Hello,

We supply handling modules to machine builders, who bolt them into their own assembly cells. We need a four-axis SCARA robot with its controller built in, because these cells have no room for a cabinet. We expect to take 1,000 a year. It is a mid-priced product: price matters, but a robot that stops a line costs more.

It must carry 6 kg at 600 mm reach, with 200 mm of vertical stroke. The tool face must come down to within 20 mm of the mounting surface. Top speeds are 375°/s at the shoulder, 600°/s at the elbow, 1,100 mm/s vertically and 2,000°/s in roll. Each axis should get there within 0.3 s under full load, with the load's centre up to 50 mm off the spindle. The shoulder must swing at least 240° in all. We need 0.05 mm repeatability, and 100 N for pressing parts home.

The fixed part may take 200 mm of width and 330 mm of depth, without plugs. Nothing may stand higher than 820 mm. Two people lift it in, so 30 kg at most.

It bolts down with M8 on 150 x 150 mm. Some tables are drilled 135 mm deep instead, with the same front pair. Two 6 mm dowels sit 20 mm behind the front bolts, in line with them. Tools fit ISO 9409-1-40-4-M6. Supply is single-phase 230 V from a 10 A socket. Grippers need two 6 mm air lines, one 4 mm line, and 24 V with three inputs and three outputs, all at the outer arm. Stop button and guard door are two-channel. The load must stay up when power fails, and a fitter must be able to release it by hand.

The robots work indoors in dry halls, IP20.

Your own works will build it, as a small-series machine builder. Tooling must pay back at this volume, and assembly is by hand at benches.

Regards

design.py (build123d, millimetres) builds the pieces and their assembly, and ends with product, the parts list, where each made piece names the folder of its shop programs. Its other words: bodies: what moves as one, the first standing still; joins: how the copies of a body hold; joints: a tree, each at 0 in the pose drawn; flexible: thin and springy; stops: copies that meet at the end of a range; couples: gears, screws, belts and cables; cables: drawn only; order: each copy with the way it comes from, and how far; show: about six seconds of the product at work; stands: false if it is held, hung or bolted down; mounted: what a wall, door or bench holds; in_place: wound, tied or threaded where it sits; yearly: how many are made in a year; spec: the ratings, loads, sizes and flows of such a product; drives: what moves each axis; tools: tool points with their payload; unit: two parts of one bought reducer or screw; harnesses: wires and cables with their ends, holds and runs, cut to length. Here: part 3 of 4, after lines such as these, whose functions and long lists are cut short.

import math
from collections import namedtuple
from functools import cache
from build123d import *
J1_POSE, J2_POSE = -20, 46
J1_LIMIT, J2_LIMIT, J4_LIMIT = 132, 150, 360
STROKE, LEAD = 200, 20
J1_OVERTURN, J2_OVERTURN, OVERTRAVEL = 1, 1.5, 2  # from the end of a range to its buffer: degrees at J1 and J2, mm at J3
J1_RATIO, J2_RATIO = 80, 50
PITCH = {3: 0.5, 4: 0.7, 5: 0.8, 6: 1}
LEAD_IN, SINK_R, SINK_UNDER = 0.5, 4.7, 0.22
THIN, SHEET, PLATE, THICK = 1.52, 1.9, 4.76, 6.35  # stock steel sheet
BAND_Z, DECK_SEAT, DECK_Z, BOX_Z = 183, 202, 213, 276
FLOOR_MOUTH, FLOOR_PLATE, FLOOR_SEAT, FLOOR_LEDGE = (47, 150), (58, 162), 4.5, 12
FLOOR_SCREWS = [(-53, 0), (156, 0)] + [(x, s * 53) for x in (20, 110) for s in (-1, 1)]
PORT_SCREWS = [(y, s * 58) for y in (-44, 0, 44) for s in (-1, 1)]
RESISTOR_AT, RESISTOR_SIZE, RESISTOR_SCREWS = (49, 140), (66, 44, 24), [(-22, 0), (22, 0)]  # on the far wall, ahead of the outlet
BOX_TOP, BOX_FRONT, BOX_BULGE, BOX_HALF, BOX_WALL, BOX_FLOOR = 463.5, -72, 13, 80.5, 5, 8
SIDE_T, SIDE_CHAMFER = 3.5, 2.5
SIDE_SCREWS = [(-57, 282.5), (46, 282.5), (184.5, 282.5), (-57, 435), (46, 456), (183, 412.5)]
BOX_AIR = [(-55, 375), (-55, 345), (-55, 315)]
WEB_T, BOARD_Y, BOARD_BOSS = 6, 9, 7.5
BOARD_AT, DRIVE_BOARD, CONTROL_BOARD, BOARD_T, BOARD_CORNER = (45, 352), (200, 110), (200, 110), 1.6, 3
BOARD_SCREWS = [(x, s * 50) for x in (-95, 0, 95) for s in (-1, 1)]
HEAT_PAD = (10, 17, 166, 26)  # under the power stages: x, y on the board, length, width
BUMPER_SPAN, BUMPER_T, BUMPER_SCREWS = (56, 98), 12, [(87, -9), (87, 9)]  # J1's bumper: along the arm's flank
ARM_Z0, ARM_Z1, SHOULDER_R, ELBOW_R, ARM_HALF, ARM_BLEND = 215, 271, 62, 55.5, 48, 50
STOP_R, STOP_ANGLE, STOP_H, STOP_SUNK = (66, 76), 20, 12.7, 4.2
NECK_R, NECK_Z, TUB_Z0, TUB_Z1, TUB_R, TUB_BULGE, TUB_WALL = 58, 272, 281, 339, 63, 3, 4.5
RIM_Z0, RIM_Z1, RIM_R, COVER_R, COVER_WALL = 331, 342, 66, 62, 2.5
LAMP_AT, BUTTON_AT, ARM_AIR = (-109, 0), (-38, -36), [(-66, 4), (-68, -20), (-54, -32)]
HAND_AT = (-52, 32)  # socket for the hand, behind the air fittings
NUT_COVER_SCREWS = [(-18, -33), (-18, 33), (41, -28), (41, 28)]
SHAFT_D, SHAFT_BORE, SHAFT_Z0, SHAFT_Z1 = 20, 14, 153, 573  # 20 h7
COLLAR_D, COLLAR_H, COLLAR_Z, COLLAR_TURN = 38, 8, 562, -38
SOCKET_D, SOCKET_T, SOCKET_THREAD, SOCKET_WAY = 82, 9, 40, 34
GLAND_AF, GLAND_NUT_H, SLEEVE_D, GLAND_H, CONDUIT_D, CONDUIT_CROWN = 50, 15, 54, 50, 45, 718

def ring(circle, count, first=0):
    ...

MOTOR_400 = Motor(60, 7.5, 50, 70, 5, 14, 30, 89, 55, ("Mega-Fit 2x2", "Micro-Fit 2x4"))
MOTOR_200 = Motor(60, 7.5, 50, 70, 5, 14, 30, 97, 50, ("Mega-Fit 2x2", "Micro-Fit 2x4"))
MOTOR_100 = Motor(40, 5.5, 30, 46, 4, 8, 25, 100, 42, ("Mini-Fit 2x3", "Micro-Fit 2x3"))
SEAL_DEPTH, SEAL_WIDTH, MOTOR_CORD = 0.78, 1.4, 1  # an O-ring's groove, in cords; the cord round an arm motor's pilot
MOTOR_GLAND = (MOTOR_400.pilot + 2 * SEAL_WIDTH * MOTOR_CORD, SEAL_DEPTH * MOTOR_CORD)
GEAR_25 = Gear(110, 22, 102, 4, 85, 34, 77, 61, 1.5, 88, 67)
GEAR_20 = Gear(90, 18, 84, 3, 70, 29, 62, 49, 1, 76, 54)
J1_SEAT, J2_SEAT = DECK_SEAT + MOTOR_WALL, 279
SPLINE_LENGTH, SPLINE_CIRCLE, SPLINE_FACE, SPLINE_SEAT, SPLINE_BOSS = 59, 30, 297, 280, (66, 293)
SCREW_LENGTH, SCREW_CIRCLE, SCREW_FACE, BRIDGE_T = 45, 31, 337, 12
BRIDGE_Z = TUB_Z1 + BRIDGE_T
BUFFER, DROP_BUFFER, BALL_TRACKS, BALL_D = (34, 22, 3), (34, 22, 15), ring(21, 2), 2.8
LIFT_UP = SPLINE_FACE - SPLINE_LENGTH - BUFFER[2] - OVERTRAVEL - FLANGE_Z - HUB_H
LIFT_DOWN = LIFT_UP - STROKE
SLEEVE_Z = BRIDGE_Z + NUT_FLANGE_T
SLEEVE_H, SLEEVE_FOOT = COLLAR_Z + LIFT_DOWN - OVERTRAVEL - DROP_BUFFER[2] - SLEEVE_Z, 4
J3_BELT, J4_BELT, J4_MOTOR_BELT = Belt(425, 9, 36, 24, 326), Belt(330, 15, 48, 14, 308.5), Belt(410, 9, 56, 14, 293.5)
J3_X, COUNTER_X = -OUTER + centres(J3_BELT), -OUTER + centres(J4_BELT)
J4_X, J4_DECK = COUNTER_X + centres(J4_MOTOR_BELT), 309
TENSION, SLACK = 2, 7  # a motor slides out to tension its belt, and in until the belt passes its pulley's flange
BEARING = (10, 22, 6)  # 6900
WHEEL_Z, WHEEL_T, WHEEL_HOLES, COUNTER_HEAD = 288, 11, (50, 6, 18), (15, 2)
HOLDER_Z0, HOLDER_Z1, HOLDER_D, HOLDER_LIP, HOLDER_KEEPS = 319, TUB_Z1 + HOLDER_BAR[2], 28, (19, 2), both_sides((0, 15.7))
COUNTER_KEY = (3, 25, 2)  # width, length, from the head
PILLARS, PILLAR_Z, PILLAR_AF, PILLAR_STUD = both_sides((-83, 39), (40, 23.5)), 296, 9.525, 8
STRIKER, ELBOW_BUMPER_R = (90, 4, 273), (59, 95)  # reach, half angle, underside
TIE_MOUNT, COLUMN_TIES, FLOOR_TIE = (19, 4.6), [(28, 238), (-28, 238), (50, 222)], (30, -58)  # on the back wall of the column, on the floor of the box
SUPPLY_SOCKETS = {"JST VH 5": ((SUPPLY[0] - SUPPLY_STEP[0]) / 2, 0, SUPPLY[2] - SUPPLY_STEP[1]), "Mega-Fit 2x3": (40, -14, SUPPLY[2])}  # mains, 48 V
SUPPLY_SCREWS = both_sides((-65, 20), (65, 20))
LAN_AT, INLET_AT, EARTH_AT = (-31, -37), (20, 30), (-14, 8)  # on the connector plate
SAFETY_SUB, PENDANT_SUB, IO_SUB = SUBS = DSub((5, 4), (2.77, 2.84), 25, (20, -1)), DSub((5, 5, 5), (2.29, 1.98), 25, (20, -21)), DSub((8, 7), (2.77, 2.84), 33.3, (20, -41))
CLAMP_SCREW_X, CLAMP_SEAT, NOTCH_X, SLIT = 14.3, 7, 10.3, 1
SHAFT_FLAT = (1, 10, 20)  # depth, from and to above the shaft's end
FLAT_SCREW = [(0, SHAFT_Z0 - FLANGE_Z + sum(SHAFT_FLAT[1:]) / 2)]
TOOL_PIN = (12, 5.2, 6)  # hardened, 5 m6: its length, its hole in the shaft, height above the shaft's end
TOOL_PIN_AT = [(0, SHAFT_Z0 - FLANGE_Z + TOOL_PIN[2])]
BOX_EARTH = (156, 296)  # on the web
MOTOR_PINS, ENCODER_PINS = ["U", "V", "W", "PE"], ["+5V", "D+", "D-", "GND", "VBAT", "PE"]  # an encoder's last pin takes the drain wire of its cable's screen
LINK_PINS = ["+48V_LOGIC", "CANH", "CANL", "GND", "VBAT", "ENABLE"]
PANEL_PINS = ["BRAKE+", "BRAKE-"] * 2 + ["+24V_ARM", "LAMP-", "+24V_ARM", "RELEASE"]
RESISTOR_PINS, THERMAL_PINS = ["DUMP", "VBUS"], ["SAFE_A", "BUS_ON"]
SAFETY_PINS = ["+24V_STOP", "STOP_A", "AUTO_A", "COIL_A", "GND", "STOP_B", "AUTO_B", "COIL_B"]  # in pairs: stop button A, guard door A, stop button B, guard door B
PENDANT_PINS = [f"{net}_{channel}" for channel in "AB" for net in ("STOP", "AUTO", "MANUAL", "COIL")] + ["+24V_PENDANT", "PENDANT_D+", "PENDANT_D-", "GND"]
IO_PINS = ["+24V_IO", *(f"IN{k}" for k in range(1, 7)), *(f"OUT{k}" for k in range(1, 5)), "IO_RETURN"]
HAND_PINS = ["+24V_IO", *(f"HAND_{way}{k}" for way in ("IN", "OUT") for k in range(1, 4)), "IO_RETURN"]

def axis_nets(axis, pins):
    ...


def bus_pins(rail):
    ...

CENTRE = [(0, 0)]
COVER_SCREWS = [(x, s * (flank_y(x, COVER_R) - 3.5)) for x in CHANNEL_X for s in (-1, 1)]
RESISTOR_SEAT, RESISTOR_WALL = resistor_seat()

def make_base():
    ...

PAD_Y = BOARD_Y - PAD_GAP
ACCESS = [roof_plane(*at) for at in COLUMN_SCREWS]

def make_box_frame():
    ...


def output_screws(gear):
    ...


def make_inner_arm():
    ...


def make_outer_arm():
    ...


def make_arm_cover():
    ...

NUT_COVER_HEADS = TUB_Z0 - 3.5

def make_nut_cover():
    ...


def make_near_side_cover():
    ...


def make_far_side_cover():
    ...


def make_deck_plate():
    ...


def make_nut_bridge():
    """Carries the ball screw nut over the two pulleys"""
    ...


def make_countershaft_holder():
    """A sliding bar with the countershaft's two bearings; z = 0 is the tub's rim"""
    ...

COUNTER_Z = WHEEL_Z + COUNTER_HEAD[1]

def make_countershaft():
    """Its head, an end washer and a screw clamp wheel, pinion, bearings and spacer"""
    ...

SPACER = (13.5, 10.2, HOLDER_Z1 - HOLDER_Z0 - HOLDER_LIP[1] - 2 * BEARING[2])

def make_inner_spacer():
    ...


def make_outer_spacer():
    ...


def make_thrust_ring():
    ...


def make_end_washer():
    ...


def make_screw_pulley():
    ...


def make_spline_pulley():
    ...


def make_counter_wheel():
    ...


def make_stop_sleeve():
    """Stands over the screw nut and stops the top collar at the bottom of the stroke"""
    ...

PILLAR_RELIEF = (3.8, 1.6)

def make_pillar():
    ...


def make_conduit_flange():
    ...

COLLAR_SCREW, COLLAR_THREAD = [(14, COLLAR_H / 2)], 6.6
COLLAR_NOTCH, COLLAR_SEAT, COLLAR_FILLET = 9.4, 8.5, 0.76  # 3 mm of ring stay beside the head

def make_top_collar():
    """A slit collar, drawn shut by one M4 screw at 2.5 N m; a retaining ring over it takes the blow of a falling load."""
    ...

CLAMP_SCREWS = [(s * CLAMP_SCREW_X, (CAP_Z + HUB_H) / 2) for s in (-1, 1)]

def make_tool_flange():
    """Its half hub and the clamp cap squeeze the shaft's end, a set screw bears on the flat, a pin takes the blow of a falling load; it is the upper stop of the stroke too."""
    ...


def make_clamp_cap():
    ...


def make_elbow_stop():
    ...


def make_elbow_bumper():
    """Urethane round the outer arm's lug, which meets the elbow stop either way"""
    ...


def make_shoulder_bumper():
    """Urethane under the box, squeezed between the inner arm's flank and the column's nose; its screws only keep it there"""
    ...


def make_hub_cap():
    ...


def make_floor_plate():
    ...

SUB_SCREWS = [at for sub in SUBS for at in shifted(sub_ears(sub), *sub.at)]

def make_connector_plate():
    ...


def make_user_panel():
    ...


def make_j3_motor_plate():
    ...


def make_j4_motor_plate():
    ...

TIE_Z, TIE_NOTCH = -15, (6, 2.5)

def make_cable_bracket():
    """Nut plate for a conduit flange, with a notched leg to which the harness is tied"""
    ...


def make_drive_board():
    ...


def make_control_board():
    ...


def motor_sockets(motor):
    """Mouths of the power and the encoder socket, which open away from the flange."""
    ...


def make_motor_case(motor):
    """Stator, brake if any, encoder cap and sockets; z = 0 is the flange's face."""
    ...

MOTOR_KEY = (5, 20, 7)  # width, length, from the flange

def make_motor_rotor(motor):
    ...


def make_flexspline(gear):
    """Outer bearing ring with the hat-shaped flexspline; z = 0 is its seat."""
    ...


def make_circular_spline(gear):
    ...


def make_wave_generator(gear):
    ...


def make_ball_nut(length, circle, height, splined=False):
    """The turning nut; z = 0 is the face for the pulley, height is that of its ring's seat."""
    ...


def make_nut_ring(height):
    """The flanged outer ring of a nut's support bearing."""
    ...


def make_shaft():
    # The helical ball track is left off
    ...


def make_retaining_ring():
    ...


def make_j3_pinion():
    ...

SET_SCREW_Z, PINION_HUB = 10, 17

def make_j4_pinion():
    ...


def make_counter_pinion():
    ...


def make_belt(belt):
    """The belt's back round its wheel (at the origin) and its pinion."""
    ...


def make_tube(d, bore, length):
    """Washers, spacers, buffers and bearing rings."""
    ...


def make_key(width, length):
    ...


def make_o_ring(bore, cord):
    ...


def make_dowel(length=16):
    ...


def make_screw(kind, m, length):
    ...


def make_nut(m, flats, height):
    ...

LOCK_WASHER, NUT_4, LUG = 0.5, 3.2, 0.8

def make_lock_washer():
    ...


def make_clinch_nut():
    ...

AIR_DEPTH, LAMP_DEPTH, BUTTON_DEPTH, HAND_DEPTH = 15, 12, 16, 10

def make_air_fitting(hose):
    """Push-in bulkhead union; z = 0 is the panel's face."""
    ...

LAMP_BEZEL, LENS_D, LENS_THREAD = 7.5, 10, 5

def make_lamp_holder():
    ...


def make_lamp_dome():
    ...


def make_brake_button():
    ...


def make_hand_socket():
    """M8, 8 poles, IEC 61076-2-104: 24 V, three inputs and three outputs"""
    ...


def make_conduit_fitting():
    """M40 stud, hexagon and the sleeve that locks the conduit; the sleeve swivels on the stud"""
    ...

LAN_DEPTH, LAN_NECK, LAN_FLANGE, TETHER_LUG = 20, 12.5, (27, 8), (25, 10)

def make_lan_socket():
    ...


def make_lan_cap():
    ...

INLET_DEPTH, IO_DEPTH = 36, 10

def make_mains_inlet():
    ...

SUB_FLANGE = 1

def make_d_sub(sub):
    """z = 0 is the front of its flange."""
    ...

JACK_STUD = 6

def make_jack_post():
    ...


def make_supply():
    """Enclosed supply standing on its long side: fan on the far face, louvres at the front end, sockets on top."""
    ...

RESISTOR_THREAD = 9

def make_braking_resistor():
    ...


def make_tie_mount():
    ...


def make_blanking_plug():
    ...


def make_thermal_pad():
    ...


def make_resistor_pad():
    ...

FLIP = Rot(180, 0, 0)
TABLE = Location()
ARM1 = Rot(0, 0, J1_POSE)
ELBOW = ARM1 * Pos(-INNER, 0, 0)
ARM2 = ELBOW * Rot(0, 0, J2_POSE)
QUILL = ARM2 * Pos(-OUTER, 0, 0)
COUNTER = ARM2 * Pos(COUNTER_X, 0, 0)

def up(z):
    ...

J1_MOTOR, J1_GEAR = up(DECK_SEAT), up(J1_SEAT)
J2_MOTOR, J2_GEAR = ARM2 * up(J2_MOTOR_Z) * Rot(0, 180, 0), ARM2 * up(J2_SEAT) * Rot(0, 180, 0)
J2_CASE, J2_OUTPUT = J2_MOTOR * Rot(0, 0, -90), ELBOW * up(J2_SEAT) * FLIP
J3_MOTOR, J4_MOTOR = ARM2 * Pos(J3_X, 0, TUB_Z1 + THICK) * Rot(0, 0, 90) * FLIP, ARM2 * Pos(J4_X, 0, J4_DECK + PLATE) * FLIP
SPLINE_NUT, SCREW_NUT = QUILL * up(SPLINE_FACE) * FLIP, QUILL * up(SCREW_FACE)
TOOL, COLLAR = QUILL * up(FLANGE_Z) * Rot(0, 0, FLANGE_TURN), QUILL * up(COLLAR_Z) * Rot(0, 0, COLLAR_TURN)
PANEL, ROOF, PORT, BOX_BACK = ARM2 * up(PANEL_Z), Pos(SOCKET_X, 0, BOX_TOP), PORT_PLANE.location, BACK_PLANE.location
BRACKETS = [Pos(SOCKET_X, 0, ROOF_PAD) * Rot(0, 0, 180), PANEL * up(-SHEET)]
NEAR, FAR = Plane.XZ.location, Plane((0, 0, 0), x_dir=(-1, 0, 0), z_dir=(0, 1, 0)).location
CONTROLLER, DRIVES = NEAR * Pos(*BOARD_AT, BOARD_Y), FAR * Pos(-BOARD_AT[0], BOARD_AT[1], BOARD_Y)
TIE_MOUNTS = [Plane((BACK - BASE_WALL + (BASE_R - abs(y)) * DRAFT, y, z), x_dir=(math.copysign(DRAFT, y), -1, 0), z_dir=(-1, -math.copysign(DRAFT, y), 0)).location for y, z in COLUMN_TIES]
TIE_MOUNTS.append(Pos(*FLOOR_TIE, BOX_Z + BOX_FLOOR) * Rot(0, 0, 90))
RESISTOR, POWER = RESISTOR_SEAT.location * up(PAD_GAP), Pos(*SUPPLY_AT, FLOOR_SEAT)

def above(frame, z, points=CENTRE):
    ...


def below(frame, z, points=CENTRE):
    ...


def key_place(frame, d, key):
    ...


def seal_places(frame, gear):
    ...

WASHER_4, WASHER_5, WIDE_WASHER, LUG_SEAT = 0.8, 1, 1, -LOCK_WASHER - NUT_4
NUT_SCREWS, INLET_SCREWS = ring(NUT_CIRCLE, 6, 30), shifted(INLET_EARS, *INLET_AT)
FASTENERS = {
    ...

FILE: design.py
    "arm cover": ("Button screw M3x10", "outer arm", above(ARM2, RIM_Z1, COVER_SCREWS)),
    "nut cover": ("Cap screw M3x8", "outer arm", below(QUILL, NUT_COVER_HEADS, NUT_COVER_SCREWS)),
    "collar": ("Button screw M4x14", "shaft", below(COLLAR * NEAR, -COLLAR_SEAT, COLLAR_SCREW)),
    "clamp": ("Cap screw M4x16", "shaft", above(TOOL * NEAR, CLAMP_SEAT, CLAMP_SCREWS)),
    "flat": ("Set screw M4x8", "shaft", below(TOOL * NEAR, SHAFT_FLAT[0] - SHAFT_D / 2 - 8, FLAT_SCREW)),
    "tool pin": ("Tool pin", "shaft", below(TOOL * NEAR, -SHAFT_BORE / 2, TOOL_PIN_AT)),
    "control board": ("Cap screw M3x8", "base", above(CONTROLLER, BOARD_T, BOARD_SCREWS)),
    "drive board": ("Cap screw M3x8", "base", above(DRIVES, BOARD_T, BOARD_SCREWS)),
    "resistor": ("Button screw M4x14", "base", below(RESISTOR_SEAT.location, -RESISTOR_WALL, RESISTOR_SCREWS)),
    "near cover": ("Sunk screw M4x12", "base", above(NEAR, BOX_HALF + SIDE_T - SINK_UNDER, SIDE_SCREWS)),
    "far cover": ("Sunk screw M4x12", "base", below(NEAR, SINK_UNDER - BOX_HALF - SIDE_T, SIDE_SCREWS)),
    "supply": ("Button screw M4x8", "base", below(POWER, -SHEET, SUPPLY_SCREWS)),
    "floor plate": ("Button screw M4x8", "base", below(TABLE, FLOOR_SEAT - SHEET, FLOOR_SCREWS)),
    "connector plate": ("Button screw M4x8", "base", above(PORT, THIN, PORT_SCREWS)),
    "inlet": ("Button screw M3x8", "base", above(PORT, THIN + 2.5, INLET_SCREWS)),
    "io": ("Jack post", "base", above(PORT, THIN, SUB_SCREWS)),
    "port nuts": ("Nut M3", "base", [at * Rot(0, 0, 30) for at in below(PORT, 0, INLET_SCREWS) + below(PORT, -SUB_FLANGE, SUB_SCREWS)]),
    "earth stud": ("Cap screw M4x16", "base", above(PORT, THIN, [EARTH_AT])),
    "earth washer": ("Earth lock washer", "base", below(PORT, 0, [EARTH_AT])),
    "earth nut": ("Nut M4", "base", below(PORT, -LOCK_WASHER, [EARTH_AT])),
    "lug washer": ("Earth lock washer", "base", below(PORT, LUG_SEAT - 3 * LUG, [EARTH_AT])),
    "lug nut": ("Nut M4", "base", below(PORT, LUG_SEAT - 3 * LUG - LOCK_WASHER, [EARTH_AT])),
    "box earth washer": ("Earth lock washer", "base", above(NEAR, WEB_T / 2, [BOX_EARTH])),
    "box earth": ("Cap screw M4x8", "base", above(NEAR, WEB_T / 2 + LOCK_WASHER + LUG, [BOX_EARTH])),
}


def places(piece):
    return [at for name, _, spots in FASTENERS.values() if name == piece for at in spots]


def copies(job):
    """The names of the fasteners that do this job."""
    piece, _, spots = FASTENERS[job]
    earlier = list(FASTENERS.values())[:list(FASTENERS).index(job)]
    first = sum(len(others) for name, _, others in earlier if name == piece)
    return [f"{piece}-{first + k + 1}" for k in range(len(spots))]


def screws(kind, m, length):
    screw = make_screw(kind, m, length)
    return [at * screw for at in places(f"{kind.capitalize()} screw M{m}x{length}")]


def each(spots, piece):
    return [at * piece for at in spots]


if __name__ == "__main__":
    assembly = Compound(children=[
        TABLE * make_base(),  # Base-1
        TABLE * make_deck_plate(),  # Deck plate-1
        TABLE * make_box_frame(),  # Box frame-1
        NEAR * up(BOX_HALF) * make_near_side_cover(),  # Near side cover-1
        FAR * up(BOX_HALF) * make_far_side_cover(),  # Far side cover-1
        up(FLOOR_SEAT - SHEET) * make_floor_plate(),  # Floor plate-1
        PORT * make_connector_plate(),  # Connector plate-1
        POWER * make_supply(),  # Power supply-1
        PORT * Pos(*INLET_AT, THIN) * make_mains_inlet(),  # Mains inlet-1
        PORT * Pos(*SAFETY_SUB.at) * make_d_sub(SAFETY_SUB),  # Safety socket-1
        PORT * Pos(*PENDANT_SUB.at) * make_d_sub(PENDANT_SUB),  # Pendant socket-1
        PORT * Pos(*IO_SUB.at) * make_d_sub(IO_SUB),  # IO socket-1
        PORT * Pos(*LAN_AT, THIN) * make_lan_socket(),  # LAN socket-1
        PORT * Pos(*LAN_AT, THIN + LAN_NECK) * make_lan_cap(),  # LAN cap-1
        PORT * Pos(*LAN_AT, 0) * FLIP * make_nut(20, 24, 4),  # LAN nut-1
        CONTROLLER * make_control_board(),  # Control board-1
        DRIVES * make_drive_board(),  # Drive board-1
        DRIVES * Pos(*HEAT_PAD[:2], PAD_Y - BOARD_Y) * make_thermal_pad(),  # Thermal pad-1
        RESISTOR * make_braking_resistor(),  # Braking resistor-1
        RESISTOR_SEAT.location * make_resistor_pad(),  # Resistor pad-1
        *each([J1_MOTOR, J2_CASE], make_motor_case(MOTOR_400)),  # Arm motor
        *each([J1_MOTOR, J2_MOTOR], make_motor_rotor(MOTOR_400)),  # Arm motor rotor
        *each([key_place(at, MOTOR_400.shaft, MOTOR_KEY) for at in (J1_MOTOR, J2_MOTOR, J3_MOTOR)], make_key(*MOTOR_KEY[:2])),  # Motor key
        *each([at * up(MOTOR_GLAND[1] / 2) for at in (J1_MOTOR, J2_MOTOR)], make_o_ring(MOTOR_400.pilot, MOTOR_CORD)),  # Motor seal
        J1_GEAR * make_flexspline(GEAR_25),  # J1 flexspline-1
        J1_GEAR * make_wave_generator(GEAR_25),  # J1 wave generator-1
        ARM1 * up(J1_SEAT) * make_circular_spline(GEAR_25),  # J1 circular spline-1
        seal_places(J1_GEAR, GEAR_25)[0] * make_o_ring(GEAR_25.seal, GEAR_25.cord),  # J1 seat seal-1
        seal_places(J1_GEAR, GEAR_25)[1] * make_o_ring(GEAR_25.out_seal, GEAR_25.cord),  # J1 output seal-1
        ARM1 * make_inner_arm(),  # Inner arm-1
        *each([ARM1 * up(ARM_Z1), ELBOW * up(ARM_Z0 - THIN)], make_hub_cap()),  # Hub cap
        ELBOW * up(ARM_Z1 - STOP_SUNK) * make_elbow_stop(),  # Elbow stop-1
        up(BOX_Z - BUMPER_T) * make_shoulder_bumper(),  # Shoulder bumper-1
        ARM2 * up(STRIKER[2]) * make_elbow_bumper(),  # Elbow bumper-1
        J2_GEAR * make_flexspline(GEAR_20),  # J2 flexspline-1
        J2_GEAR * make_wave_generator(GEAR_20),  # J2 wave generator-1
        J2_OUTPUT * make_circular_spline(GEAR_20),  # J2 circular spline-1
        seal_places(J2_GEAR, GEAR_20)[0] * make_o_ring(GEAR_20.seal, GEAR_20.cord),  # J2 seat seal-1
        seal_places(J2_GEAR, GEAR_20)[1] * make_o_ring(GEAR_20.out_seal, GEAR_20.cord),  # J2 output seal-1
        ARM2 * make_outer_arm(),  # Outer arm-1
        ARM2 * make_arm_cover(),  # Arm cover-1
        QUILL * make_nut_cover(),  # Nut cover-1
        SPLINE_NUT * make_nut_ring(SPLINE_FACE - SPLINE_SEAT),  # Spline nut ring-1
        SPLINE_NUT * make_ball_nut(SPLINE_LENGTH, SPLINE_CIRCLE, SPLINE_FACE - SPLINE_SEAT, splined=True),  # Spline nut-1
        SPLINE_NUT * FLIP * make_spline_pulley(),  # Spline pulley-1
        QUILL * up(TUB_Z1) * make_nut_bridge(),  # Nut bridge-1
        SCREW_NUT * make_nut_ring(BRIDGE_Z - SCREW_FACE),  # Screw nut ring-1
        SCREW_NUT * make_ball_nut(SCREW_LENGTH, SCREW_CIRCLE, BRIDGE_Z - SCREW_FACE),  # Screw nut-1
        SCREW_NUT * FLIP * make_screw_pulley(),  # Screw pulley-1
        QUILL * up(SLEEVE_Z) * make_stop_sleeve(),  # Stop sleeve-1
        SPLINE_NUT * up(SPLINE_LENGTH) * make_tube(*BUFFER),  # Buffer-1
        QUILL * up(SLEEVE_Z + SLEEVE_H) * make_tube(*DROP_BUFFER),  # Drop buffer-1
        QUILL * up(SHAFT_Z0) * make_shaft(),  # Shaft-1
        COLLAR * make_top_collar(),  # Top collar-1
        COLLAR * up(COLLAR_H) * make_retaining_ring(),  # Retaining ring-1
        TOOL * make_tool_flange(),  # Tool flange-1
        TOOL * make_clamp_cap(),  # Clamp cap-1
        ARM2 * Pos(J3_X, 0, TUB_Z1) * make_j3_motor_plate(),  # J3 motor plate-1
        J3_MOTOR * make_motor_case(MOTOR_200),  # J3 motor-1
        J3_MOTOR * make_motor_rotor(MOTOR_200),  # J3 motor rotor-1
        J3_MOTOR * make_j3_pinion(),  # J3 motor pulley-1
        QUILL * up(J3_BELT.z) * make_belt(J3_BELT),  # J3 belt-1
        ARM2 * Pos(J4_X, 0, J4_DECK) * make_j4_motor_plate(),  # J4 motor plate-1
        J4_MOTOR * make_motor_case(MOTOR_100),  # J4 motor-1
        J4_MOTOR * make_motor_rotor(MOTOR_100),  # J4 motor rotor-1
        J4_MOTOR * make_j4_pinion(),  # J4 motor pulley-1
        COUNTER * up(J4_MOTOR_BELT.z) * make_belt(J4_MOTOR_BELT),  # J4 motor belt-1
        QUILL * up(J4_BELT.z) * make_belt(J4_BELT),  # J4 output belt-1
        COUNTER * up(TUB_Z1) * make_countershaft_holder(),  # Countershaft holder-1
        COUNTER * up(COUNTER_Z) * make_countershaft(),  # Countershaft-1
        key_place(COUNTER * up(COUNTER_Z), BEARING[0], COUNTER_KEY) * make_key(*COUNTER_KEY[:2]),  # Counter key-1
        COUNTER * up(WHEEL_Z) * make_counter_wheel(),  # Counter wheel-1
        COUNTER * up(WHEEL_Z + WHEEL_T) * make_counter_pinion(),  # Counter pulley-1
        COUNTER * up(HOLDER_Z0) * make_thrust_ring(),  # Thrust ring-1
        *each([COUNTER * up(HOLDER_Z0 + HOLDER_LIP[1]), COUNTER * up(HOLDER_Z1 - BEARING[2])], make_tube(BEARING[1], 13.9, BEARING[2])),  # Bearing outer ring
        *each([COUNTER * up(HOLDER_Z0 + HOLDER_LIP[1]), COUNTER * up(HOLDER_Z1 - BEARING[2])], make_tube(13.84, BEARING[0], BEARING[2])),  # Bearing inner ring
        COUNTER * up(HOLDER_Z1 - BEARING[2] - SPACER[2]) * make_inner_spacer(),  # Inner spacer-1
        COUNTER * up(HOLDER_Z1 - BEARING[2] - SPACER[2]) * make_outer_spacer(),  # Outer spacer-1
        *each(above(ARM2, PILLAR_Z, PILLARS), make_pillar()),  # Pillar
        PANEL * up(-SHEET) * make_user_panel(),  # User panel-1
        PANEL * Pos(*LAMP_AT) * make_lamp_holder(),  # Lamp holder-1
        PANEL * Pos(*LAMP_AT, LAMP_BEZEL) * make_lamp_dome(),  # Lamp dome-1
        PANEL * Pos(*BUTTON_AT) * make_brake_button(),  # Brake button-1
        PANEL * Pos(*HAND_AT) * make_hand_socket(),  # Hand socket-1
        *each(above(BOX_BACK, 0, BOX_AIR[1:]) + above(PANEL, 0, ARM_AIR[:2]), make_air_fitting(6)),  # Air fitting 6
        *each(above(BOX_BACK, 0, BOX_AIR[:1]) + above(PANEL, 0, ARM_AIR[2:]), make_air_fitting(4)),  # Air fitting 4
        *each([ROOF, PANEL], make_conduit_flange()),  # Conduit flange
        *each([ROOF * up(SOCKET_T), PANEL * up(SOCKET_T)], make_conduit_fitting()),  # Conduit fitting
        *each(BRACKETS, make_cable_bracket()),  # Cable bracket
        *each(TIE_MOUNTS, make_tie_mount()),  # Tie mount
        *each([plane.location for plane in ACCESS], make_blanking_plug()),  # Blanking plug
        *each(places("End washer"), make_end_washer()),  # End washer
        *each(places("Dowel"), make_dowel()),  # Dowel
        *each(places("Tool pin"), make_dowel(TOOL_PIN[0])),  # Tool pin
        *each(places("Clinch nut"), make_clinch_nut()),  # Clinch nut
        *each(places("Panel nut"), make_nut(12, 14, 3)),  # Panel nut
        *each(places("Jack post"), make_jack_post()),  # Jack post
        *each(places("Nut M3"), make_nut(3, 5.5, 2.4)),  # Nut M3
        *each(places("Nut M4"), make_nut(4, 7, NUT_4)),  # Nut M4
        *each(places("Earth lock washer"), make_lock_washer()),  # Earth lock washer
        *each(places("Washer M4"), make_tube(9, 4.3, WASHER_4)),  # Washer M4
        *each(places("Wide washer M4"), make_tube(12, 4.3, WIDE_WASHER)),  # Wide washer M4
        *each(places("Washer M5"), make_tube(10, 5.3, WASHER_5)),  # Washer M5
        *screws("cap", 3, 8),  # Cap screw M3x8
        *screws("cap", 3, 16),  # Cap screw M3x16
        *screws("cap", 3, 25),  # Cap screw M3x25
        *screws("cap", 4, 8),  # Cap screw M4x8
        *screws("cap", 4, 10),  # Cap screw M4x10
        *screws("cap", 4, 12),  # Cap screw M4x12
        *screws("cap", 4, 16),  # Cap screw M4x16
        *screws("cap", 4, 20),  # Cap screw M4x20
        *screws("cap", 4, 30),  # Cap screw M4x30
        *screws("cap", 5, 12),  # Cap screw M5x12
        *screws("cap", 5, 14),  # Cap screw M5x14
        *screws("cap", 5, 16),  # Cap screw M5x16
        *screws("cap", 5, 20),  # Cap screw M5x20
        *screws("cap", 6, 16),  # Cap screw M6x16
        *screws("cap", 6, 20),  # Cap screw M6x20
        *screws("button", 3, 8),  # Button screw M3x8
        *screws("button", 3, 10),  # Button screw M3x10
        *screws("button", 4, 8),  # Button screw M4x8
        *screws("button", 4, 14),  # Button screw M4x14
        *screws("button", 4, 20),  # Button screw M4x20
        *screws("sunk", 4, 12),  # Sunk screw M4x12
        *screws("set", 4, 5),  # Set screw M4x5
        *screws("set", 4, 8),  # Set screw M4x8
    ])


def spot(frame, x=0, y=0, z=0):
    return [round(v, 3) for v in (frame * Pos(x, y, z)).position]


def way(frame, x=0, y=0, z=1):
    return [round(v, 5) for v in (frame * Pos(x, y, z)).position - frame.position]


UP, DOWN = [0, 0, 1], [0, 0, -1]
REAR, FRONT, NEAR_SIDE, FAR_SIDE = [1, 0, 0], [-1, 0, 0], [0, -1, 0], [0, 1, 0]


# ======== Wiring

BUS_WIRE, HEAVY, LIGHT = "AWG14 silicone", "AWG16 silicone", "AWG24 flex"
BUS_AMPS, MAINS_AMPS = 31, 7.5
COLOURS = ["red", "white", "orange", "yellow", "violet", "grey", "pink", "green", "brown", "blue", "tan", "black"]
MOTORS = {1: ("Arm motor-1", J1_MOTOR, MOTOR_400, 11.1), 2: ("Arm motor-2", J2_CASE, MOTOR_400, 9.2), 3: ("J3 motor-1", J3_MOTOR, MOTOR_200, 6.8), 4: ("J4 motor-1", J4_MOTOR, MOTOR_100, 3.4)}
MOTOR_WIRE = {1: HEAVY, 2: HEAVY, 3: HEAVY, 4: "AWG20 silicone"}
PANEL_ON, BOARDS_IN, SUPPLY_IN = (copies(job)[-1] for job in ("panel", "control board", "floor plate"))
KEYED = {"keyed": "a numbered sleeve"}


def drives(number):
    return {"board": "Drive board-1", "ref": f"J{number}", "after": BOARDS_IN, **KEYED}


def controller(number, **more):
    return {"board": "Control board-1", "ref": f"J{number}", **KEYED, **more}


def terminal(on, by, at, out, **more):
    return {"on": on, "by": by, "at": at, "out": out, **more}


def axis_ends(n):
    """Motor and encoder plug of an axis, on the motor and on its servo stage."""
    copy, frame, motor, _ = MOTORS[n]
    power, encoder = (spot(frame, *mouth) for mouth in motor_sockets(motor))
    facing = {"row": way(frame, 0, 1, 0), **KEYED, **({"exit": way(frame, 1, 0, 0)} if n == 1 else {})}
    contacts = {"amps": 13} if n == 4 else {}  # Mini-Fit Plus HCS
    return {f"stage{n}": drives(n) | contacts, f"input{n}": drives(n + 4),
            f"motor{n}": terminal(copy, motor.plugs[0], power, way(frame, z=-1), **facing, **contacts), f"encoder{n}": terminal(copy, motor.plugs[1], encoder, way(frame, z=-1), **facing)}


def motor_wires(n):
    size, amps = MOTOR_WIRE[n], MOTORS[n][3]
    return [[net, f"stage{n}.{k + 1}", f"motor{n}.{k + 1}", f"{size} {colour}", amps * (k < 3)] for k, (net, colour) in enumerate(zip(axis_nets(f"J{n}", MOTOR_PINS), ("red", "white", "black", "green-yellow")))]


def encoder_cable(n):
    cores = [[net, str(k + 1), str(k + 1), colour, 0.1] for k, (net, colour) in enumerate(zip(axis_nets(f"J{n}", ENCODER_PINS), ("red", "blue", "white", "black", "orange", "green-yellow")))]
    return {"kind": "6x0.08 screened twisted-pair robot cable", "d": 4.2, "from": f"input{n}", "to": f"encoder{n}", "cores": cores}


def pin_to_pin(nets, a, b, amps):
    return [[net, f"{a}.{k + 1}", f"{b}.{k + 1}", f"{LIGHT} {'black' if net in ('GND', 'IO_RETURN') else COLOURS[k]}", amps] for k, net in enumerate(nets)]


def bus_wires(rail, a, b):
    return [[net, f"{a}.{k + 1}", f"{b}.{k + 1}", f"{BUS_WIRE} {'black' if net == 'GND' else 'red'}", round(BUS_AMPS / 3, 1)] for k, net in enumerate(bus_pins(rail))]


def supply_plug(plug):
    return terminal("Power supply-1", plug, spot(POWER, *SUPPLY_SOCKETS[plug]), UP, row=FAR_SIDE)


def sub_leads(copy, sub):
    return terminal(copy, "lead", spot(PORT, *sub.at, -IO_DEPTH), FRONT, row=FAR_SIDE, pitch=1.8)


def earth_lug(k, out):
    return terminal(copies("earth stud")[0], "ring M4", spot(PORT, *EARTH_AT, LUG_SEAT - k * LUG), out, row=FRONT)


def tie(k, along=UP, off=5):
    return {"tie": f"Tie mount-{k + 1}", "at": spot(TIE_MOUNTS[k], z=TIE_MOUNT[1] + off), "along": along}


def arch():
    """Points of the conduit, half an ellipse from the box to the elbow."""
    a, b = (Vector(spot(frame, z=SOCKET_T + GLAND_H)) for frame in (ROOF, PANEL))
    turns = [math.radians(angle) for angle in range(30, 151, 30)]
    return [[round(v, 1) for v in a + (b - a) * (1 - math.cos(t)) / 2 + Vector(0, 0, CONDUIT_CROWN - (a.Z + b.Z) / 2) * math.sin(t)] for t in turns]


HOSES = [(4, "Air fitting 4-1", BOX_AIR[0], "Air fitting 4-2", ARM_AIR[2]), (6, "Air fitting 6-1", BOX_AIR[1], "Air fitting 6-3", ARM_AIR[0]), (6, "Air fitting 6-2", BOX_AIR[2], "Air fitting 6-4", ARM_AIR[1])]

HARNESSES = [
    {"name": "Arm", "after": PANEL_ON,  # the arm cover goes over its free end, which is plugged once the box is on
     "ends": {**axis_ends(2), **axis_ends(3), **axis_ends(4), "outputs": controller(6, after=BOARDS_IN),
              "lamp": terminal("Lamp holder-1", "JST PH 2", spot(PANEL, *LAMP_AT, -LAMP_DEPTH), DOWN, row=way(PANEL, 0, 1, 0)),
              "button": terminal("Brake button-1", "JST PH 2", spot(PANEL, *BUTTON_AT, -BUTTON_DEPTH), DOWN, row=way(PANEL, 0, 1, 0)),
              "hand lines": controller(8, after=BOARDS_IN, fitted_in_place=True), "hand": terminal("Hand socket-1", "lead", spot(PANEL, *HAND_AT, -HAND_DEPTH), DOWN, row=way(PANEL, 0, 1, 0), pitch=1.3),
              **{f"air in{k}": terminal(copy, "fitting", spot(BOX_BACK, *at, -AIR_DEPTH), FRONT, after=BOARDS_IN) for k, (_, copy, at, _, _) in enumerate(HOSES)},
              **{f"air out{k}": terminal(copy, "fitting", spot(PANEL, *at, -AIR_DEPTH), DOWN) for k, (_, _, _, copy, at) in enumerate(HOSES)}},
     "holds": {"box tie": {"tie": "Cable bracket-1", "at": spot(BRACKETS[0], 1, 0, TIE_Z), "along": UP, "after": BOARDS_IN},
               "box gland": {"by": "Conduit fitting-1", "at": spot(ROOF, z=SOCKET_T + GLAND_H - 15), "along": UP, "after": BOARDS_IN},
               "arm gland": {"by": "Conduit fitting-2", "at": spot(PANEL, z=SOCKET_T + GLAND_H - 15), "along": DOWN}, "arm tie": {"tie": "Cable bracket-2", "at": spot(BRACKETS[1], 1, 0, TIE_Z), "along": DOWN},
               "pillar tie": {"tie": "Pillar-2", "at": spot(ARM2, PILLARS[1][0], PILLARS[1][1] - 9.5, 410), "along": UP}},

     # The two fittings lock the conduit alone and let it swivel; wires and hoses lie loose in it and twist from tie to tie
     "runs": [{"via": ["box tie", 69, "box gland"], "cover": "braid"}, {"via": ["box gland", 582, *arch(), "arm gland"], "cover": f"sleeve {CONDUIT_D - 1}"},
              {"via": ["arm gland", 62, "arm tie"], "cover": "braid"},
              ["stage2", 140, [20, 50, 408], [-20, 25, 415], "box tie"], ["stage3", 105, [-8, 46, 405], "box tie"], ["stage4", 88, [-36, 42, 406], "box tie"],
              ["input2", 210, [35, 58, 345], [-2, 52, 392], "box tie"], ["input3", 192, [5, 58, 345], [-10, 48, 392], "box tie"], ["input4", 186, [-32, 58, 345], [-44, 45, 395], "box tie"],
              ["outputs", 86, [-8, -34, 406], "box tie"], ["hand lines", 80, [-32, -34, 408], "box tie"],
              ["air in0", 260, [90, -60, 385], [10, -48, 404], "box tie"], ["air in1", 280, [90, -56, 352], [0, -50, 388], "box tie"], ["air in2", 305, [80, -55, 324], [-18, -45, 382], "box tie"],
              ["arm tie", 106, spot(ARM2, 8, -34, 392), "motor2"], ["arm tie", 112, spot(ARM2, -8, -32, 390), "encoder2"], ["arm tie", 100, spot(ARM2, -28, 22, 420), "hand"],
              ["arm tie", 150, spot(ARM2, -55, 30, 380), "pillar tie"], ["pillar tie", 110, spot(ARM2, -116, 38, 446), "motor3"], ["pillar tie", 90, spot(ARM2, -106, 32, 440), "encoder3"],
              ["arm tie", 108, spot(ARM2, -35, 14, 398), "motor4"], ["arm tie", 110, spot(ARM2, -28, -4, 398), "encoder4"],
              ["arm tie", 150, spot(ARM2, -50, 20, 424), spot(ARM2, -95, 8, 434), "lamp"], ["arm tie", 90, spot(ARM2, -20, -26, 420), "button"],
              ["arm tie", 110, spot(ARM2, -27, -18, 410), "air out0"], ["arm tie", 108, spot(ARM2, -33, 4, 410), "air out1"], ["arm tie", 112, spot(ARM2, -34, -10, 410), "air out2"]],
     "wires": [*motor_wires(2), *motor_wires(3), *motor_wires(4), *pin_to_pin(HAND_PINS, "hand lines", "hand", 0.5),
               *([net, f"outputs.{k + 1}", to, f"{LIGHT} {COLOURS[k]}", 0.3] for k, (net, to) in enumerate(zip(PANEL_PINS, ("encoder3.7", "encoder3.8", "motor4.5", "motor4.6", "lamp.1", "lamp.2", "button.1", "button.2"))))],
     "cables": [encoder_cable(2), encoder_cable(3), encoder_cable(4), *({"kind": f"PU hose {d}x{d * 0.75 - 0.5:g}", "d": d, "from": f"air in{k}", "to": f"air out{k}"} for k, (d, *_) in enumerate(HOSES))]},
    {"name": "Shoulder", "after": BOARDS_IN, "ends": axis_ends(1), "holds": {"tie": tie(0)},
     "runs": [{"via": ["stage1", 215, [125, 56, 360], [166, 36, BOX_Z], "tie"], "cover": "braid"}, {"via": ["tie", 205, [135, 10, 160], "motor1"], "cover": "braid"},
              ["input1", 175, [120, 56, 320], [162, 30, BOX_Z], "tie"], ["tie", 205, [135, 0, 165], "encoder1"]],
     "wires": motor_wires(1), "cables": [encoder_cable(1)]},
    {"name": "Bus", "after": BOARDS_IN, "ends": {"switch": controller(2), "stages": drives(9)},
     "runs": [["switch", 185, [150, -58, 371], [167, 0, 371], [150, 58, 371], "stages"]], "wires": bus_wires("VBUS", "switch", "stages")},
    {"name": "Link", "after": BOARDS_IN, "ends": {"controller": controller(3), "stages": drives(10)},
     "runs": [{"via": ["controller", 130, [150, -36, 350], [165, 0, 350], [150, 36, 350], "stages"], "cover": "twisted"}], "wires": pin_to_pin(LINK_PINS, "controller", "stages", 0.3)},
    {"name": "Resistor", "after": BOARDS_IN, "holds": {"tie": tie(2)},
     "ends": {"chopper": drives(11), "thermal": controller(10), "resistor": terminal("Braking resistor-1", "lead", spot(RESISTOR, RESISTOR_SIZE[0] / 2, 0, RESISTOR_SIZE[2] / 2), REAR, row=way(RESISTOR, 0, 1, 0), pitch=4)},
     "runs": [{"via": ["resistor", 145, [145, 56, 165], "tie"], "cover": "braid"}, ["tie", 225, [168, 42, BOX_Z], [165, 62, 320], [135, 62, 385], "chopper"],
              {"via": ["tie", 265, [172, 20, BOX_Z], [170, 0, 325], [145, -50, 358], [105, -48, 362], "thermal"], "cover": "twisted"}],
     "wires": [*([net, f"chopper.{k + 1}", f"resistor.{k + 1}", f"{BUS_WIRE} white", 6.7] for k, net in enumerate(RESISTOR_PINS)),
               *([net, f"thermal.{k + 1}", f"resistor.{k + 3}", "AWG22 silicone blue", 0.1] for k, net in enumerate(THERMAL_PINS))]},
    {"name": "Mains", "after": SUPPLY_IN,  # the inlet's tabs lie behind its pins, as in IEC 60320: line, earth, neutral
     "ends": {"inlet": terminal("Mains inlet-1", "spade 4.8", spot(PORT, *INLET_AT, THIN - INLET_DEPTH), FRONT, row=FAR_SIDE, pitch=9), "supply": supply_plug("JST VH 5"),
              "earth": earth_lug(0, UP), "bond": earth_lug(1, DOWN)},
     "runs": [{"via": ["inlet", 135, [108, 42, 116], [128, 46, 96], "supply"], "cover": "sleeve"},
              ["inlet", 90, [120, 0, 120], [150, -12, 120], "earth"], ["bond", 120, [155, -10, 58], [138, -6, 92], "supply"]],
     "wires": [["L", "inlet.1", "supply.5", "1 mm2 600 V brown", MAINS_AMPS], ["N", "inlet.3", "supply.3", "1 mm2 600 V blue", MAINS_AMPS],
               ["PE", "inlet.2", "earth.1", "1 mm2 green-yellow"], ["PE", "bond.1", "supply.1", "1 mm2 green-yellow"]]},
    {"name": "Base", "after": SUPPLY_IN, "holds": {"tie": tie(1, off=8), "floor tie": tie(3, FRONT, 3.5)},
     "ends": {"supply": supply_plug("Mega-Fit 2x3"), "fuse": controller(1), "coupler": terminal("LAN socket-1", "RJ45", spot(PORT, *LAN_AT, THIN - LAN_DEPTH), FRONT, row=FAR_SIDE), "jack": controller(4, out=REAR),
              "socket": sub_leads("Safety socket-1", SAFETY_SUB), "loops": controller(5), "io": sub_leads("IO socket-1", IO_SUB), "inputs": controller(7),
              "pendant": sub_leads("Pendant socket-1", PENDANT_SUB), "teach": controller(9),
              "stud": earth_lug(2, [0, -0.8, 0.6]), "frame": terminal(copies("box earth")[0], "ring M4", spot(NEAR, *BOX_EARTH, WEB_T / 2 + LOCK_WASHER), [0.6, 0, 0.8], row=NEAR_SIDE)},
     "runs": [{"via": ["supply", 160, [118, -22, 165], "tie"], "cover": "ties"}, ["tie", 130, [168, -40, BOX_Z], [162, -52, 318], "fuse"],
              ["coupler", 270, [95, -36, 80], [135, -36, 165], "tie"], ["tie", 100, [168, -20, BOX_Z], "jack"], ["stud", 165, [150, -40, 125], "tie"], ["tie", 115, [172, -22, BOX_Z], [176, -18, 318], "frame"],
              {"via": ["socket", 205, [148, 4, 84], [145, -26, 112], "tie"], "cover": "braid"}, {"via": ["tie", 150, [158, -36, BOX_Z], [130, -42, 300], [100, -42, 304], "loops"], "cover": "braid"},
              {"via": ["pendant", 230, [147, 4, 64], [144, -26, 92], [144, -32, 130], "tie"], "cover": "twisted"}, {"via": ["tie", 190, [154, -32, BOX_Z], [125, -50, 308], [75, -48, 313], "teach"], "cover": "twisted"},
              {"via": ["io", 250, [148, 4, 46], [144, -24, 72], [142, -38, 120], "tie"], "cover": "braid"}, {"via": ["tie", 190, [152, -40, BOX_Z], [115, -58, 294], "floor tie", 100, [-25, -52, 308], "inputs"], "cover": "braid"}],
     "wires": [*bus_wires("+48V", "supply", "fuse"), *pin_to_pin(SAFETY_PINS, "socket", "loops", 0.1), *pin_to_pin(PENDANT_PINS, "pendant", "teach", 0.3), *pin_to_pin(IO_PINS, "io", "inputs", 0.5),
               ["PE", "stud.1", "frame.1", "1.5 mm2 green-yellow"]],
     "cables": [{"kind": "Cat6 slim patch cable", "d": 3.8, "from": "coupler", "to": "jack", "amps": 0.1}]},
]


# ======== The product

def made(name, material, finish, **more):
    return {name: {"folder": name.lower().replace(" ", "_"), "material": material, "finish": finish, **more}}


def bought(what, material, finish, grams, threads=()):
    return {"bought": what, "material": material, "finish": finish, "grams": grams, **({"threads": list(threads)} if threads else {})}


def thread(d, z0, z1, points=CENTRE, male=False, pitch=None):
    return [{"male": male, "d": d, "pitch": pitch or PITCH[d], "from": [x, y, z0], "to": [x, y, z1]} for x, y in points]


def put(names, source=None, travel=40):
    names = [names] if isinstance(names, str) else names
    return {"put": names, "from": source, "travel": travel} if source else {"put": names}


def fit(*jobs, travel=32):
    return [put(copies(job), way(FASTENERS[job][2][0]), travel) for job in jobs]


def aside(name, steps, source, travel):
    return [{"group": name, "steps": steps}, put("@" + name, source, travel)]


def into_belt(name, steps):
    """A motor comes down inside its slack belt, and slides out."""
    return [{"group": name, "steps": steps}, {"put": ["@" + name], "path": [way(ARM2, -SLACK, 0, 0), [0, 0, 70]]}]


def body(name, *members):
    return {name: [*members, *(copy for job, (_, owner, _) in FASTENERS.items() if owner == name for copy in copies(job))]}


def hinge(name, on, moves, frame, z, **more):
    return {"name": name, "type": "hinge", "on": on, "moves": moves, "at": spot(frame, z=z), "axis": UP, **more}


WHITE, CAST, ALU, STEEL, FREE_CUT = "white paint", "aluminium A356", "aluminium 6061-T6", "steel", "free-cutting steel 11SMnPb30"
SERVO_400 = "servo motor 48 V 400 W 1.27 N m 3000/6000 rpm, 60 mm flange, shaft seal, 17-bit absolute encoder"
SERVO_200 = "servo motor 48 V 200 W 0.64 N m 3000/6000 rpm, 60 mm flange, 24 V spring brake, 17-bit absolute encoder"
SERVO_100 = "servo motor 48 V 100 W 0.32 N m 3000/6000 rpm, 40 mm flange, 24 V spring brake, 17-bit absolute encoder"
REDUCER_25, REDUCER_20 = (f"strain wave reducer size {size}, {ratio}:1, with crossed roller bearing" for size, ratio in ((25, J1_RATIO), (20, J2_RATIO)))
# Shaft and both nuts are bought as one matched set; each nut runs on balls in its own ring
BALL_SCREW, BALL_SPLINE = "ball screw spline 20 x 20, hollow, with rotary screw nut", "rotary ball spline nut 20 with support bearing"
STANDARDS = {"Cap": "ISO4762", "Button": "ISO7380", "Sunk": "ISO10642", "Set": "ISO4026"}
J1_UNIT, J2_UNIT = ([f"{j} flexspline-1", f"{j} circular spline-1", f"{j} wave generator-1"] for j in ("J1", "J2"))
PILLAR_COPIES = [f"Pillar-{k + 1}" for k in range(len(PILLARS))]
COLUMN_MOUNTS = [f"Tie mount-{k + 1}" for k in range(len(COLUMN_TIES))]
PANEL_UNITS = ["Air fitting 6-3", "Air fitting 6-4", "Air fitting 4-2", "Lamp holder-1", "Brake button-1", "Hand socket-1"]

product = {
    "name": "Four-axis SCARA robot, 600 mm, with built-in controller",
    "yearly": 1000,
    "pieces": {
        **made("Base", CAST, WHITE), **made("Box frame", CAST, WHITE), **made("Inner arm", CAST, WHITE),
        **made("Outer arm", CAST, WHITE, threads=thread(5, PILLAR_Z, PILLAR_Z - 10, PILLARS)),
        **made("Deck plate", ALU, WHITE), **made("Elbow stop", "mild steel S235", "light grey paint"),
        **made("Arm cover", "PC-ABS V0", "white plastic"), **made("Nut cover", "ABS", "white plastic"),
        **made("Near side cover", "PC-ABS V0", "white plastic"), **made("Far side cover", "PC-ABS V0", "white plastic"),
        **made("Floor plate", "steel DC01", "zinc steel"), **made("Connector plate", "steel DC01", "zinc steel"),
        **made("Hub cap", "steel DC01", WHITE), **made("User panel", "steel DC01", "light grey paint"), **made("Cable bracket", "steel DC01", "zinc steel"),
        **made("J3 motor plate", "mild steel S235", "zinc steel"), **made("J4 motor plate", "mild steel S235", "zinc steel"),
        **made("Nut bridge", ALU, "aluminium"), **made("Countershaft holder", ALU, "aluminium"), **made("Stop sleeve", ALU, "aluminium"),
        **made("Screw pulley", ALU, "aluminium"), **made("Spline pulley", ALU, "aluminium"), **made("Counter wheel", ALU, "aluminium"),
        **made("Countershaft", "steel C45", "blackened steel"), **made("Inner spacer", FREE_CUT, "blackened steel"), **made("Outer spacer", FREE_CUT, "blackened steel"),
        **made("End washer", FREE_CUT, "blackened steel"), **made("Thrust ring", FREE_CUT, "blackened steel"),
        **made("Shoulder bumper", "rubber", "light grey rubber"), **made("Elbow bumper", "rubber", "light grey rubber"),  # urethane rubber (AU), 95 Shore A
        **made("Pillar", FREE_CUT, "zinc steel", threads=thread(5, -PILLAR_RELIEF[1], -PILLAR_STUD, male=True)),
        **made("Conduit flange", ALU, "black paint"),
        **made("Top collar", "steel C45", "zinc steel"), **made("Tool flange", "steel C45", "zinc steel"), **made("Clamp cap", "steel C45", "zinc steel"),
        **made("Control board", "FR4", "green plastic"), **made("Drive board", "FR4", "green plastic"),
        "Arm motor": bought(SERVO_400, "aluminium", "black paint", 950),
        "Arm motor rotor": bought(SERVO_400, STEEL, STEEL, 300, thread(5, MOTOR_400.reach, MOTOR_400.reach - 12)),
        "J3 motor": bought(SERVO_200, "aluminium", "black paint", 930),
        "J3 motor rotor": bought(SERVO_200, STEEL, STEEL, 240, thread(5, MOTOR_200.reach, MOTOR_200.reach - 12)),
        "J4 motor": bought(SERVO_100, "aluminium", "black paint", 500),
        "J4 motor rotor": bought(SERVO_100, STEEL, STEEL, 90),
        "J1 flexspline": bought(REDUCER_25, STEEL, STEEL, 600),
        "J1 circular spline": bought(REDUCER_25, STEEL, STEEL, 510, thread(4, GEAR_25.length, GEAR_25.length - 12, output_screws(GEAR_25))),
        "J1 wave generator": bought(REDUCER_25, STEEL, STEEL, 200),
        "J2 flexspline": bought(REDUCER_20, STEEL, STEEL, 340),
        "J2 circular spline": bought(REDUCER_20, STEEL, STEEL, 330, thread(3, GEAR_20.length, GEAR_20.length - 12, output_screws(GEAR_20))),
        "J2 wave generator": bought(REDUCER_20, STEEL, STEEL, 140),
        "Shaft": bought(BALL_SCREW, "hardened shaft steel", STEEL, 520),
        "Screw nut": bought(BALL_SCREW, STEEL, STEEL, 230, thread(4, 0, 10, ring(SCREW_CIRCLE, 6))),
        "Screw nut ring": bought(BALL_SCREW, STEEL, STEEL, 130),
        "Spline nut": bought(BALL_SPLINE, STEEL, STEEL, 280, thread(4, 0, 10, ring(SPLINE_CIRCLE, 6))),
        "Spline nut ring": bought(BALL_SPLINE, STEEL, STEEL, 140),
        "J3 motor pulley": bought("timing pulley HTD 5M, 24 teeth, flanged, bore 14 with keyway", "aluminium", "aluminium", 40),
        "J4 motor pulley": bought("timing pulley HTD 5M, 14 teeth, flanged, bore 8", "aluminium", "aluminium", 14, [{"male": False, "d": 4, "pitch": 0.7, "from": [8.5, 0, SET_SCREW_Z], "to": [4, 0, SET_SCREW_Z]}]),
        "Counter pulley": bought("timing pulley HTD 5M, 14 teeth, flanged, bore 10 with keyway", STEEL, STEEL, 36),
        **{name: bought(f"timing belt HTD {belt.length}-5M-{belt.width}", "rubber", "black rubber", 12) for name, belt in (("J3 belt", J3_BELT), ("J4 output belt", J4_BELT), ("J4 motor belt", J4_MOTOR_BELT))},
        "Bearing outer ring": {"bought": "BEARING 6900"}, "Bearing inner ring": {"bought": "BEARING 6900"},
        "Motor key": bought("parallel key DIN 6885 A 5x5x20", "steel C45", STEEL, 4), "Counter key": bought("parallel key DIN 6885 A 3x3x25", "steel C45", STEEL, 2),
        **{f"{j} {side} seal": {"bought": f"ORING {bore}x{gear.cord}", "material": "rubber NBR"} for j, gear in (("J1", GEAR_25), ("J2", GEAR_20)) for side, bore in (("seat", gear.seal), ("output", gear.out_seal))},
        "Motor seal": {"bought": f"ORING {MOTOR_400.pilot}x{MOTOR_CORD}", "material": "rubber NBR"},
        "Buffer": bought("self-adhesive rubber buffer washer 34 x 22 x 3", "rubber NBR", "black rubber", 2),
        "Drop buffer": bought("self-adhesive buffer ring 34 x 22 x 15, 85 Shore A", "rubber NBR", "black rubber", 10),
        "Retaining ring": {**bought("retaining ring DIN 471 20 x 1.2", "spring steel", "zinc steel", 1.3), "flexible": True},
        "Blanking plug": bought("snap-in blanking plug for a 16 mm hole", "LDPE", "white plastic", 0.6),
        "Power supply": bought("enclosed power supply 230 V to 48 V 1600 W, 200% peak for 3 s, with fan, fuse and plug-in terminals", "aluminium", "aluminium", 1400, thread(4, 0, 8, SUPPLY_SCREWS)),
        "Mains inlet": bought("IEC C14 inlet 250 V 10 A with mains filter and T10 A fuse", "PA6", "black plastic", 55),
        "Safety socket": bought("D-sub 9 panel socket with crimped leads", STEEL, "zinc steel", 7), "IO socket": bought("D-sub 15 panel socket with crimped leads", STEEL, "zinc steel", 10),
        "Pendant socket": bought("high-density D-sub 15 panel socket with crimped leads", STEEL, "zinc steel", 8),
        "Hand socket": bought("M8 8-pole panel socket 30 V 1.5 A with 1 m leads, M12 x 1 mounting thread", "brass", "nickel", 9, thread(12, 0, -HAND_DEPTH, male=True, pitch=1)),
        "Jack post": bought("D-sub jack screw, M3 stud", "brass", "nickel", 0.8, thread(3, 0, -JACK_STUD, male=True)),
        "LAN socket": bought("sealed RJ45 panel coupler M20", "PA6", "light grey plastic", 18, thread(20, 0, -10, male=True, pitch=1.5) + thread(20, LAN_NECK, LAN_NECK + 6, male=True, pitch=1.5)),
        "LAN cap": bought("screw cap M20 with tether", "PA6", "black plastic", 4, thread(20, 0, 7, pitch=1.5)),
        "LAN nut": bought("lock nut M20 x 1.5", "PA6", "light grey plastic", 2, thread(20, 0, 4, pitch=1.5)),
        "Thermal pad": bought("self-adhesive thermal gap pad 1.25 mm, 3 W/mK", "silicone", "grey rubber", 12),
        "Resistor pad": bought("self-adhesive thermal gap pad 66 x 44 x 1.25 mm, 3 W/mK", "silicone", "grey rubber", 8),
        "Tie mount": bought("self-adhesive cable tie mount 19 x 19", "PA6", "white plastic", 1),
        "Braking resistor": bought("aluminium-housed braking resistor 2.2 ohm 100 W on a heat sink, with 120 C thermal switch and leads", "aluminium", "brass", 140, thread(4, 0, RESISTOR_THREAD, RESISTOR_SCREWS)),
        "Lamp holder": bought("LED lamp holder 24 V 0.4 W, M12", "brass", "black paint", 12, thread(12, 0, -LAMP_DEPTH, male=True, pitch=1) + thread(LENS_D, LAMP_BEZEL, LAMP_BEZEL - LENS_THREAD, pitch=1)),
        "Lamp dome": bought("screw-in dome lens, green", "PC", "#12d812 plastic", 1, thread(LENS_D, 0, -LENS_THREAD, male=True, pitch=1)),
        "Brake button": bought("push button 24 V 2 A, M12, momentary", "PA6", "#6f9fe0 plastic", 6, thread(12, 0, -12, male=True, pitch=1)),
        **{f"Air fitting {d}": bought(f"push-in bulkhead union for {d} mm hose, M12", "brass", "light grey plastic", 14, thread(12, 0, -12, male=True, pitch=1)) for d in (4, 6)},
        "Panel nut": bought("panel nut M12 x 1", "brass", "nickel", 1.4, thread(12, 0, 3, pitch=1)),
        "Conduit fitting": bought("swivel conduit fitting M40 x 1.5", "PA6", "#26232b plastic", 55, thread(SOCKET_THREAD, 0, 0.5 - SOCKET_T, male=True, pitch=1.5)),
        "Wide washer M4": bought("wide washer DIN 9021, 4.3 x 12 x 1", STEEL, "zinc steel", 0.8),
        "Earth lock washer": bought("toothed lock washer DIN 6797 A 4.3", "spring steel", "zinc steel", 0.1),
        "Tool pin": bought("hardened dowel pin ISO 8734 5x12", STEEL, STEEL, 1.8),
        "Dowel": {"bought": "ISO2338 5x16"}, "Clinch nut": {"bought": "CLINCH M4"},
        "Nut M3": {"bought": "ISO4032 M3"}, "Nut M4": {"bought": "ISO4032 M4"}, "Washer M4": {"bought": "ISO7089 M4"}, "Washer M5": {"bought": "ISO7089 M5"},
        **{name: {"bought": f"{STANDARDS[name.split()[0]]} {name.split()[-1]}", "finish": "zinc steel"} for name, _, _ in FASTENERS.values() if " screw " in name},
    },
    # The belts run round their pulleys, but are listed with the outer arm
    "bodies": {
        **body("base", "Base-1"),
        **body("inner arm", "Inner arm-1", "J1 circular spline-1", "J1 output seal-1", "J2 circular spline-1", "J2 output seal-1", "Hub cap-1", "Hub cap-2", "Elbow stop-1"),
        **body("outer arm", "Outer arm-1", "Arm cover-1", "Nut cover-1", "J2 flexspline-1", "J2 seat seal-1", "Arm motor-2", "Motor seal-2", "Spline nut ring-1", "Screw nut ring-1", "Nut bridge-1", "Stop sleeve-1",
               "Drop buffer-1", "Elbow bumper-1", "J3 motor plate-1", "J3 motor-1", "J3 belt-1", "J4 motor plate-1", "J4 motor-1", "J4 motor belt-1", "J4 output belt-1", "Countershaft holder-1", "Bearing outer ring-1",
               "Bearing outer ring-2", "Outer spacer-1", *PILLAR_COPIES, "User panel-1", *PANEL_UNITS, "Lamp dome-1", "Conduit flange-2", "Conduit fitting-2", "Cable bracket-2"),
        **body("spline nut", "Spline nut-1", "Spline pulley-1", "Buffer-1"),
        **body("shaft", "Shaft-1", "Top collar-1", "Retaining ring-1", "Tool flange-1", "Clamp cap-1"),
        **body("screw nut", "Screw nut-1", "Screw pulley-1"),
        **body("countershaft", "Countershaft-1", "Counter key-1", "Counter wheel-1", "Counter pulley-1", "Thrust ring-1", "Bearing inner ring-1", "Bearing inner ring-2", "Inner spacer-1"),
        **body("J1 rotor", "Arm motor rotor-1", "Motor key-1", "J1 wave generator-1"),
        **body("J2 rotor", "Arm motor rotor-2", "Motor key-2", "J2 wave generator-1"),
        **body("J3 rotor", "J3 motor rotor-1", "Motor key-3", "J3 motor pulley-1"),
        **body("J4 rotor", "J4 motor rotor-1", "J4 motor pulley-1"),
    },
    "joins": [
        *([dowel, "Base-1", "press"] for dowel in copies("deck dowels") + copies("column dowels")),
        *([dowel, "Outer arm-1", "press"] for dowel in copies("bridge dowels")),
        *([nut, host, "press"] for job, host in (("panel clinch nuts", "User panel-1"), ("box bracket nuts", "Cable bracket-1"), ("arm bracket nuts", "Cable bracket-2")) for nut in copies(job)),
        ["Top collar-1", "Shaft-1", "clamp"], ["Tool flange-1", "Shaft-1", "clamp"], ["Tool pin-1", "Tool flange-1", "press"],
        ["Drop buffer-1", "Stop sleeve-1", "glue"], ["Buffer-1", "Spline nut-1", "glue"], ["Elbow bumper-1", "Outer arm-1", "glue"], ["Thermal pad-1", "Box frame-1", "glue"],
        ["Resistor pad-1", "Braking resistor-1", "glue"], *([mount, "Base-1", "glue"] for mount in COLUMN_MOUNTS), ["Tie mount-4", "Box frame-1", "glue"],
        ["Retaining ring-1", "Shaft-1", "snap"], *([f"Blanking plug-{k + 1}", "Box frame-1", "snap"] for k in range(len(ACCESS))),
    ],
    # The hinges' ranges are the controller's; J3's runs from buffer to buffer, and the controller's 200 mm stroke lies in the middle of it.
    # The controller also keeps the folded outer arm off base and box, which a fixed range can't say
    "joints": [
        hinge("J1", "base", "inner arm", TABLE, J1_SEAT + 12, range=[-J1_LIMIT - J1_POSE, J1_LIMIT - J1_POSE]),
        hinge("J2", "inner arm", "outer arm", ELBOW, J2_SEAT - 10, range=[-J2_LIMIT - J2_POSE, J2_LIMIT - J2_POSE]),
        hinge("J4", "outer arm", "spline nut", QUILL, SPLINE_SEAT + 5, range=[-J4_LIMIT, J4_LIMIT]),
        {"name": "J3", "type": "slide", "on": "spline nut", "moves": "shaft", "at": spot(QUILL, z=SPLINE_SEAT), "axis": UP, "range": [LIFT_DOWN - OVERTRAVEL, LIFT_UP + OVERTRAVEL]},
        hinge("screw nut", "outer arm", "screw nut", QUILL, BRIDGE_Z - 3),
        hinge("countershaft", "outer arm", "countershaft", COUNTER, TUB_Z1 - 5),
        hinge("J1 rotor", "base", "J1 rotor", J1_MOTOR, -7), hinge("J2 rotor", "outer arm", "J2 rotor", J2_MOTOR, -7),
        hinge("J3 rotor", "outer arm", "J3 rotor", J3_MOTOR, -7), hinge("J4 rotor", "outer arm", "J4 rotor", J4_MOTOR, -7),
    ],
    # Each buffer is met just beyond the controller's range. Those of J1 and J2 catch an arm that is jogged or pushed;
    # at higher speeds each servo stage watches its axis's braking distance to the limit, apart from the planner
    "stops": [{"joint": "J3", "at": LIFT_DOWN - OVERTRAVEL, "between": ["Top collar-1", "Drop buffer-1"]}, {"joint": "J3", "at": LIFT_UP + OVERTRAVEL, "between": ["Tool flange-1", "Buffer-1"]},
              *({"joint": "J1", "at": side * (J1_LIMIT + J1_OVERTURN) - J1_POSE, "between": ["Inner arm-1", "Shoulder bumper-1"]} for side in (-1, 1)),
              *({"joint": "J2", "at": side * (J2_LIMIT + J2_OVERTURN) - J2_POSE, "between": ["Elbow bumper-1", "Elbow stop-1"]} for side in (-1, 1))],
    "couples": [
        {"follows": "J1 rotor", "drive": "J1", "ratio": J1_RATIO + 1, "between": ["J1 wave generator-1", "J1 circular spline-1"], "unit": True},
        {"follows": "J2 rotor", "drive": "J2", "ratio": -J2_RATIO - 1, "between": ["J2 wave generator-1", "J2 flexspline-1"], "unit": True},
        # The screw nut also follows J4, turn for turn, to keep the shaft's height
        {"follows": "screw nut", "drive": "J3", "ratio": -360 / LEAD, "between": ["Screw nut-1", "Shaft-1"], "unit": True},
        {"follows": "J3 rotor", "drive": "screw nut", "between": ["J3 motor pulley-1", "Screw pulley-1"], "belt": "J3 belt-1"},
        {"follows": "countershaft", "drive": "J4", "between": ["Counter pulley-1", "Spline pulley-1"], "belt": "J4 output belt-1"},
        {"follows": "J4 rotor", "drive": "countershaft", "between": ["J4 motor pulley-1", "Counter wheel-1"], "belt": "J4 motor belt-1"},
    ],
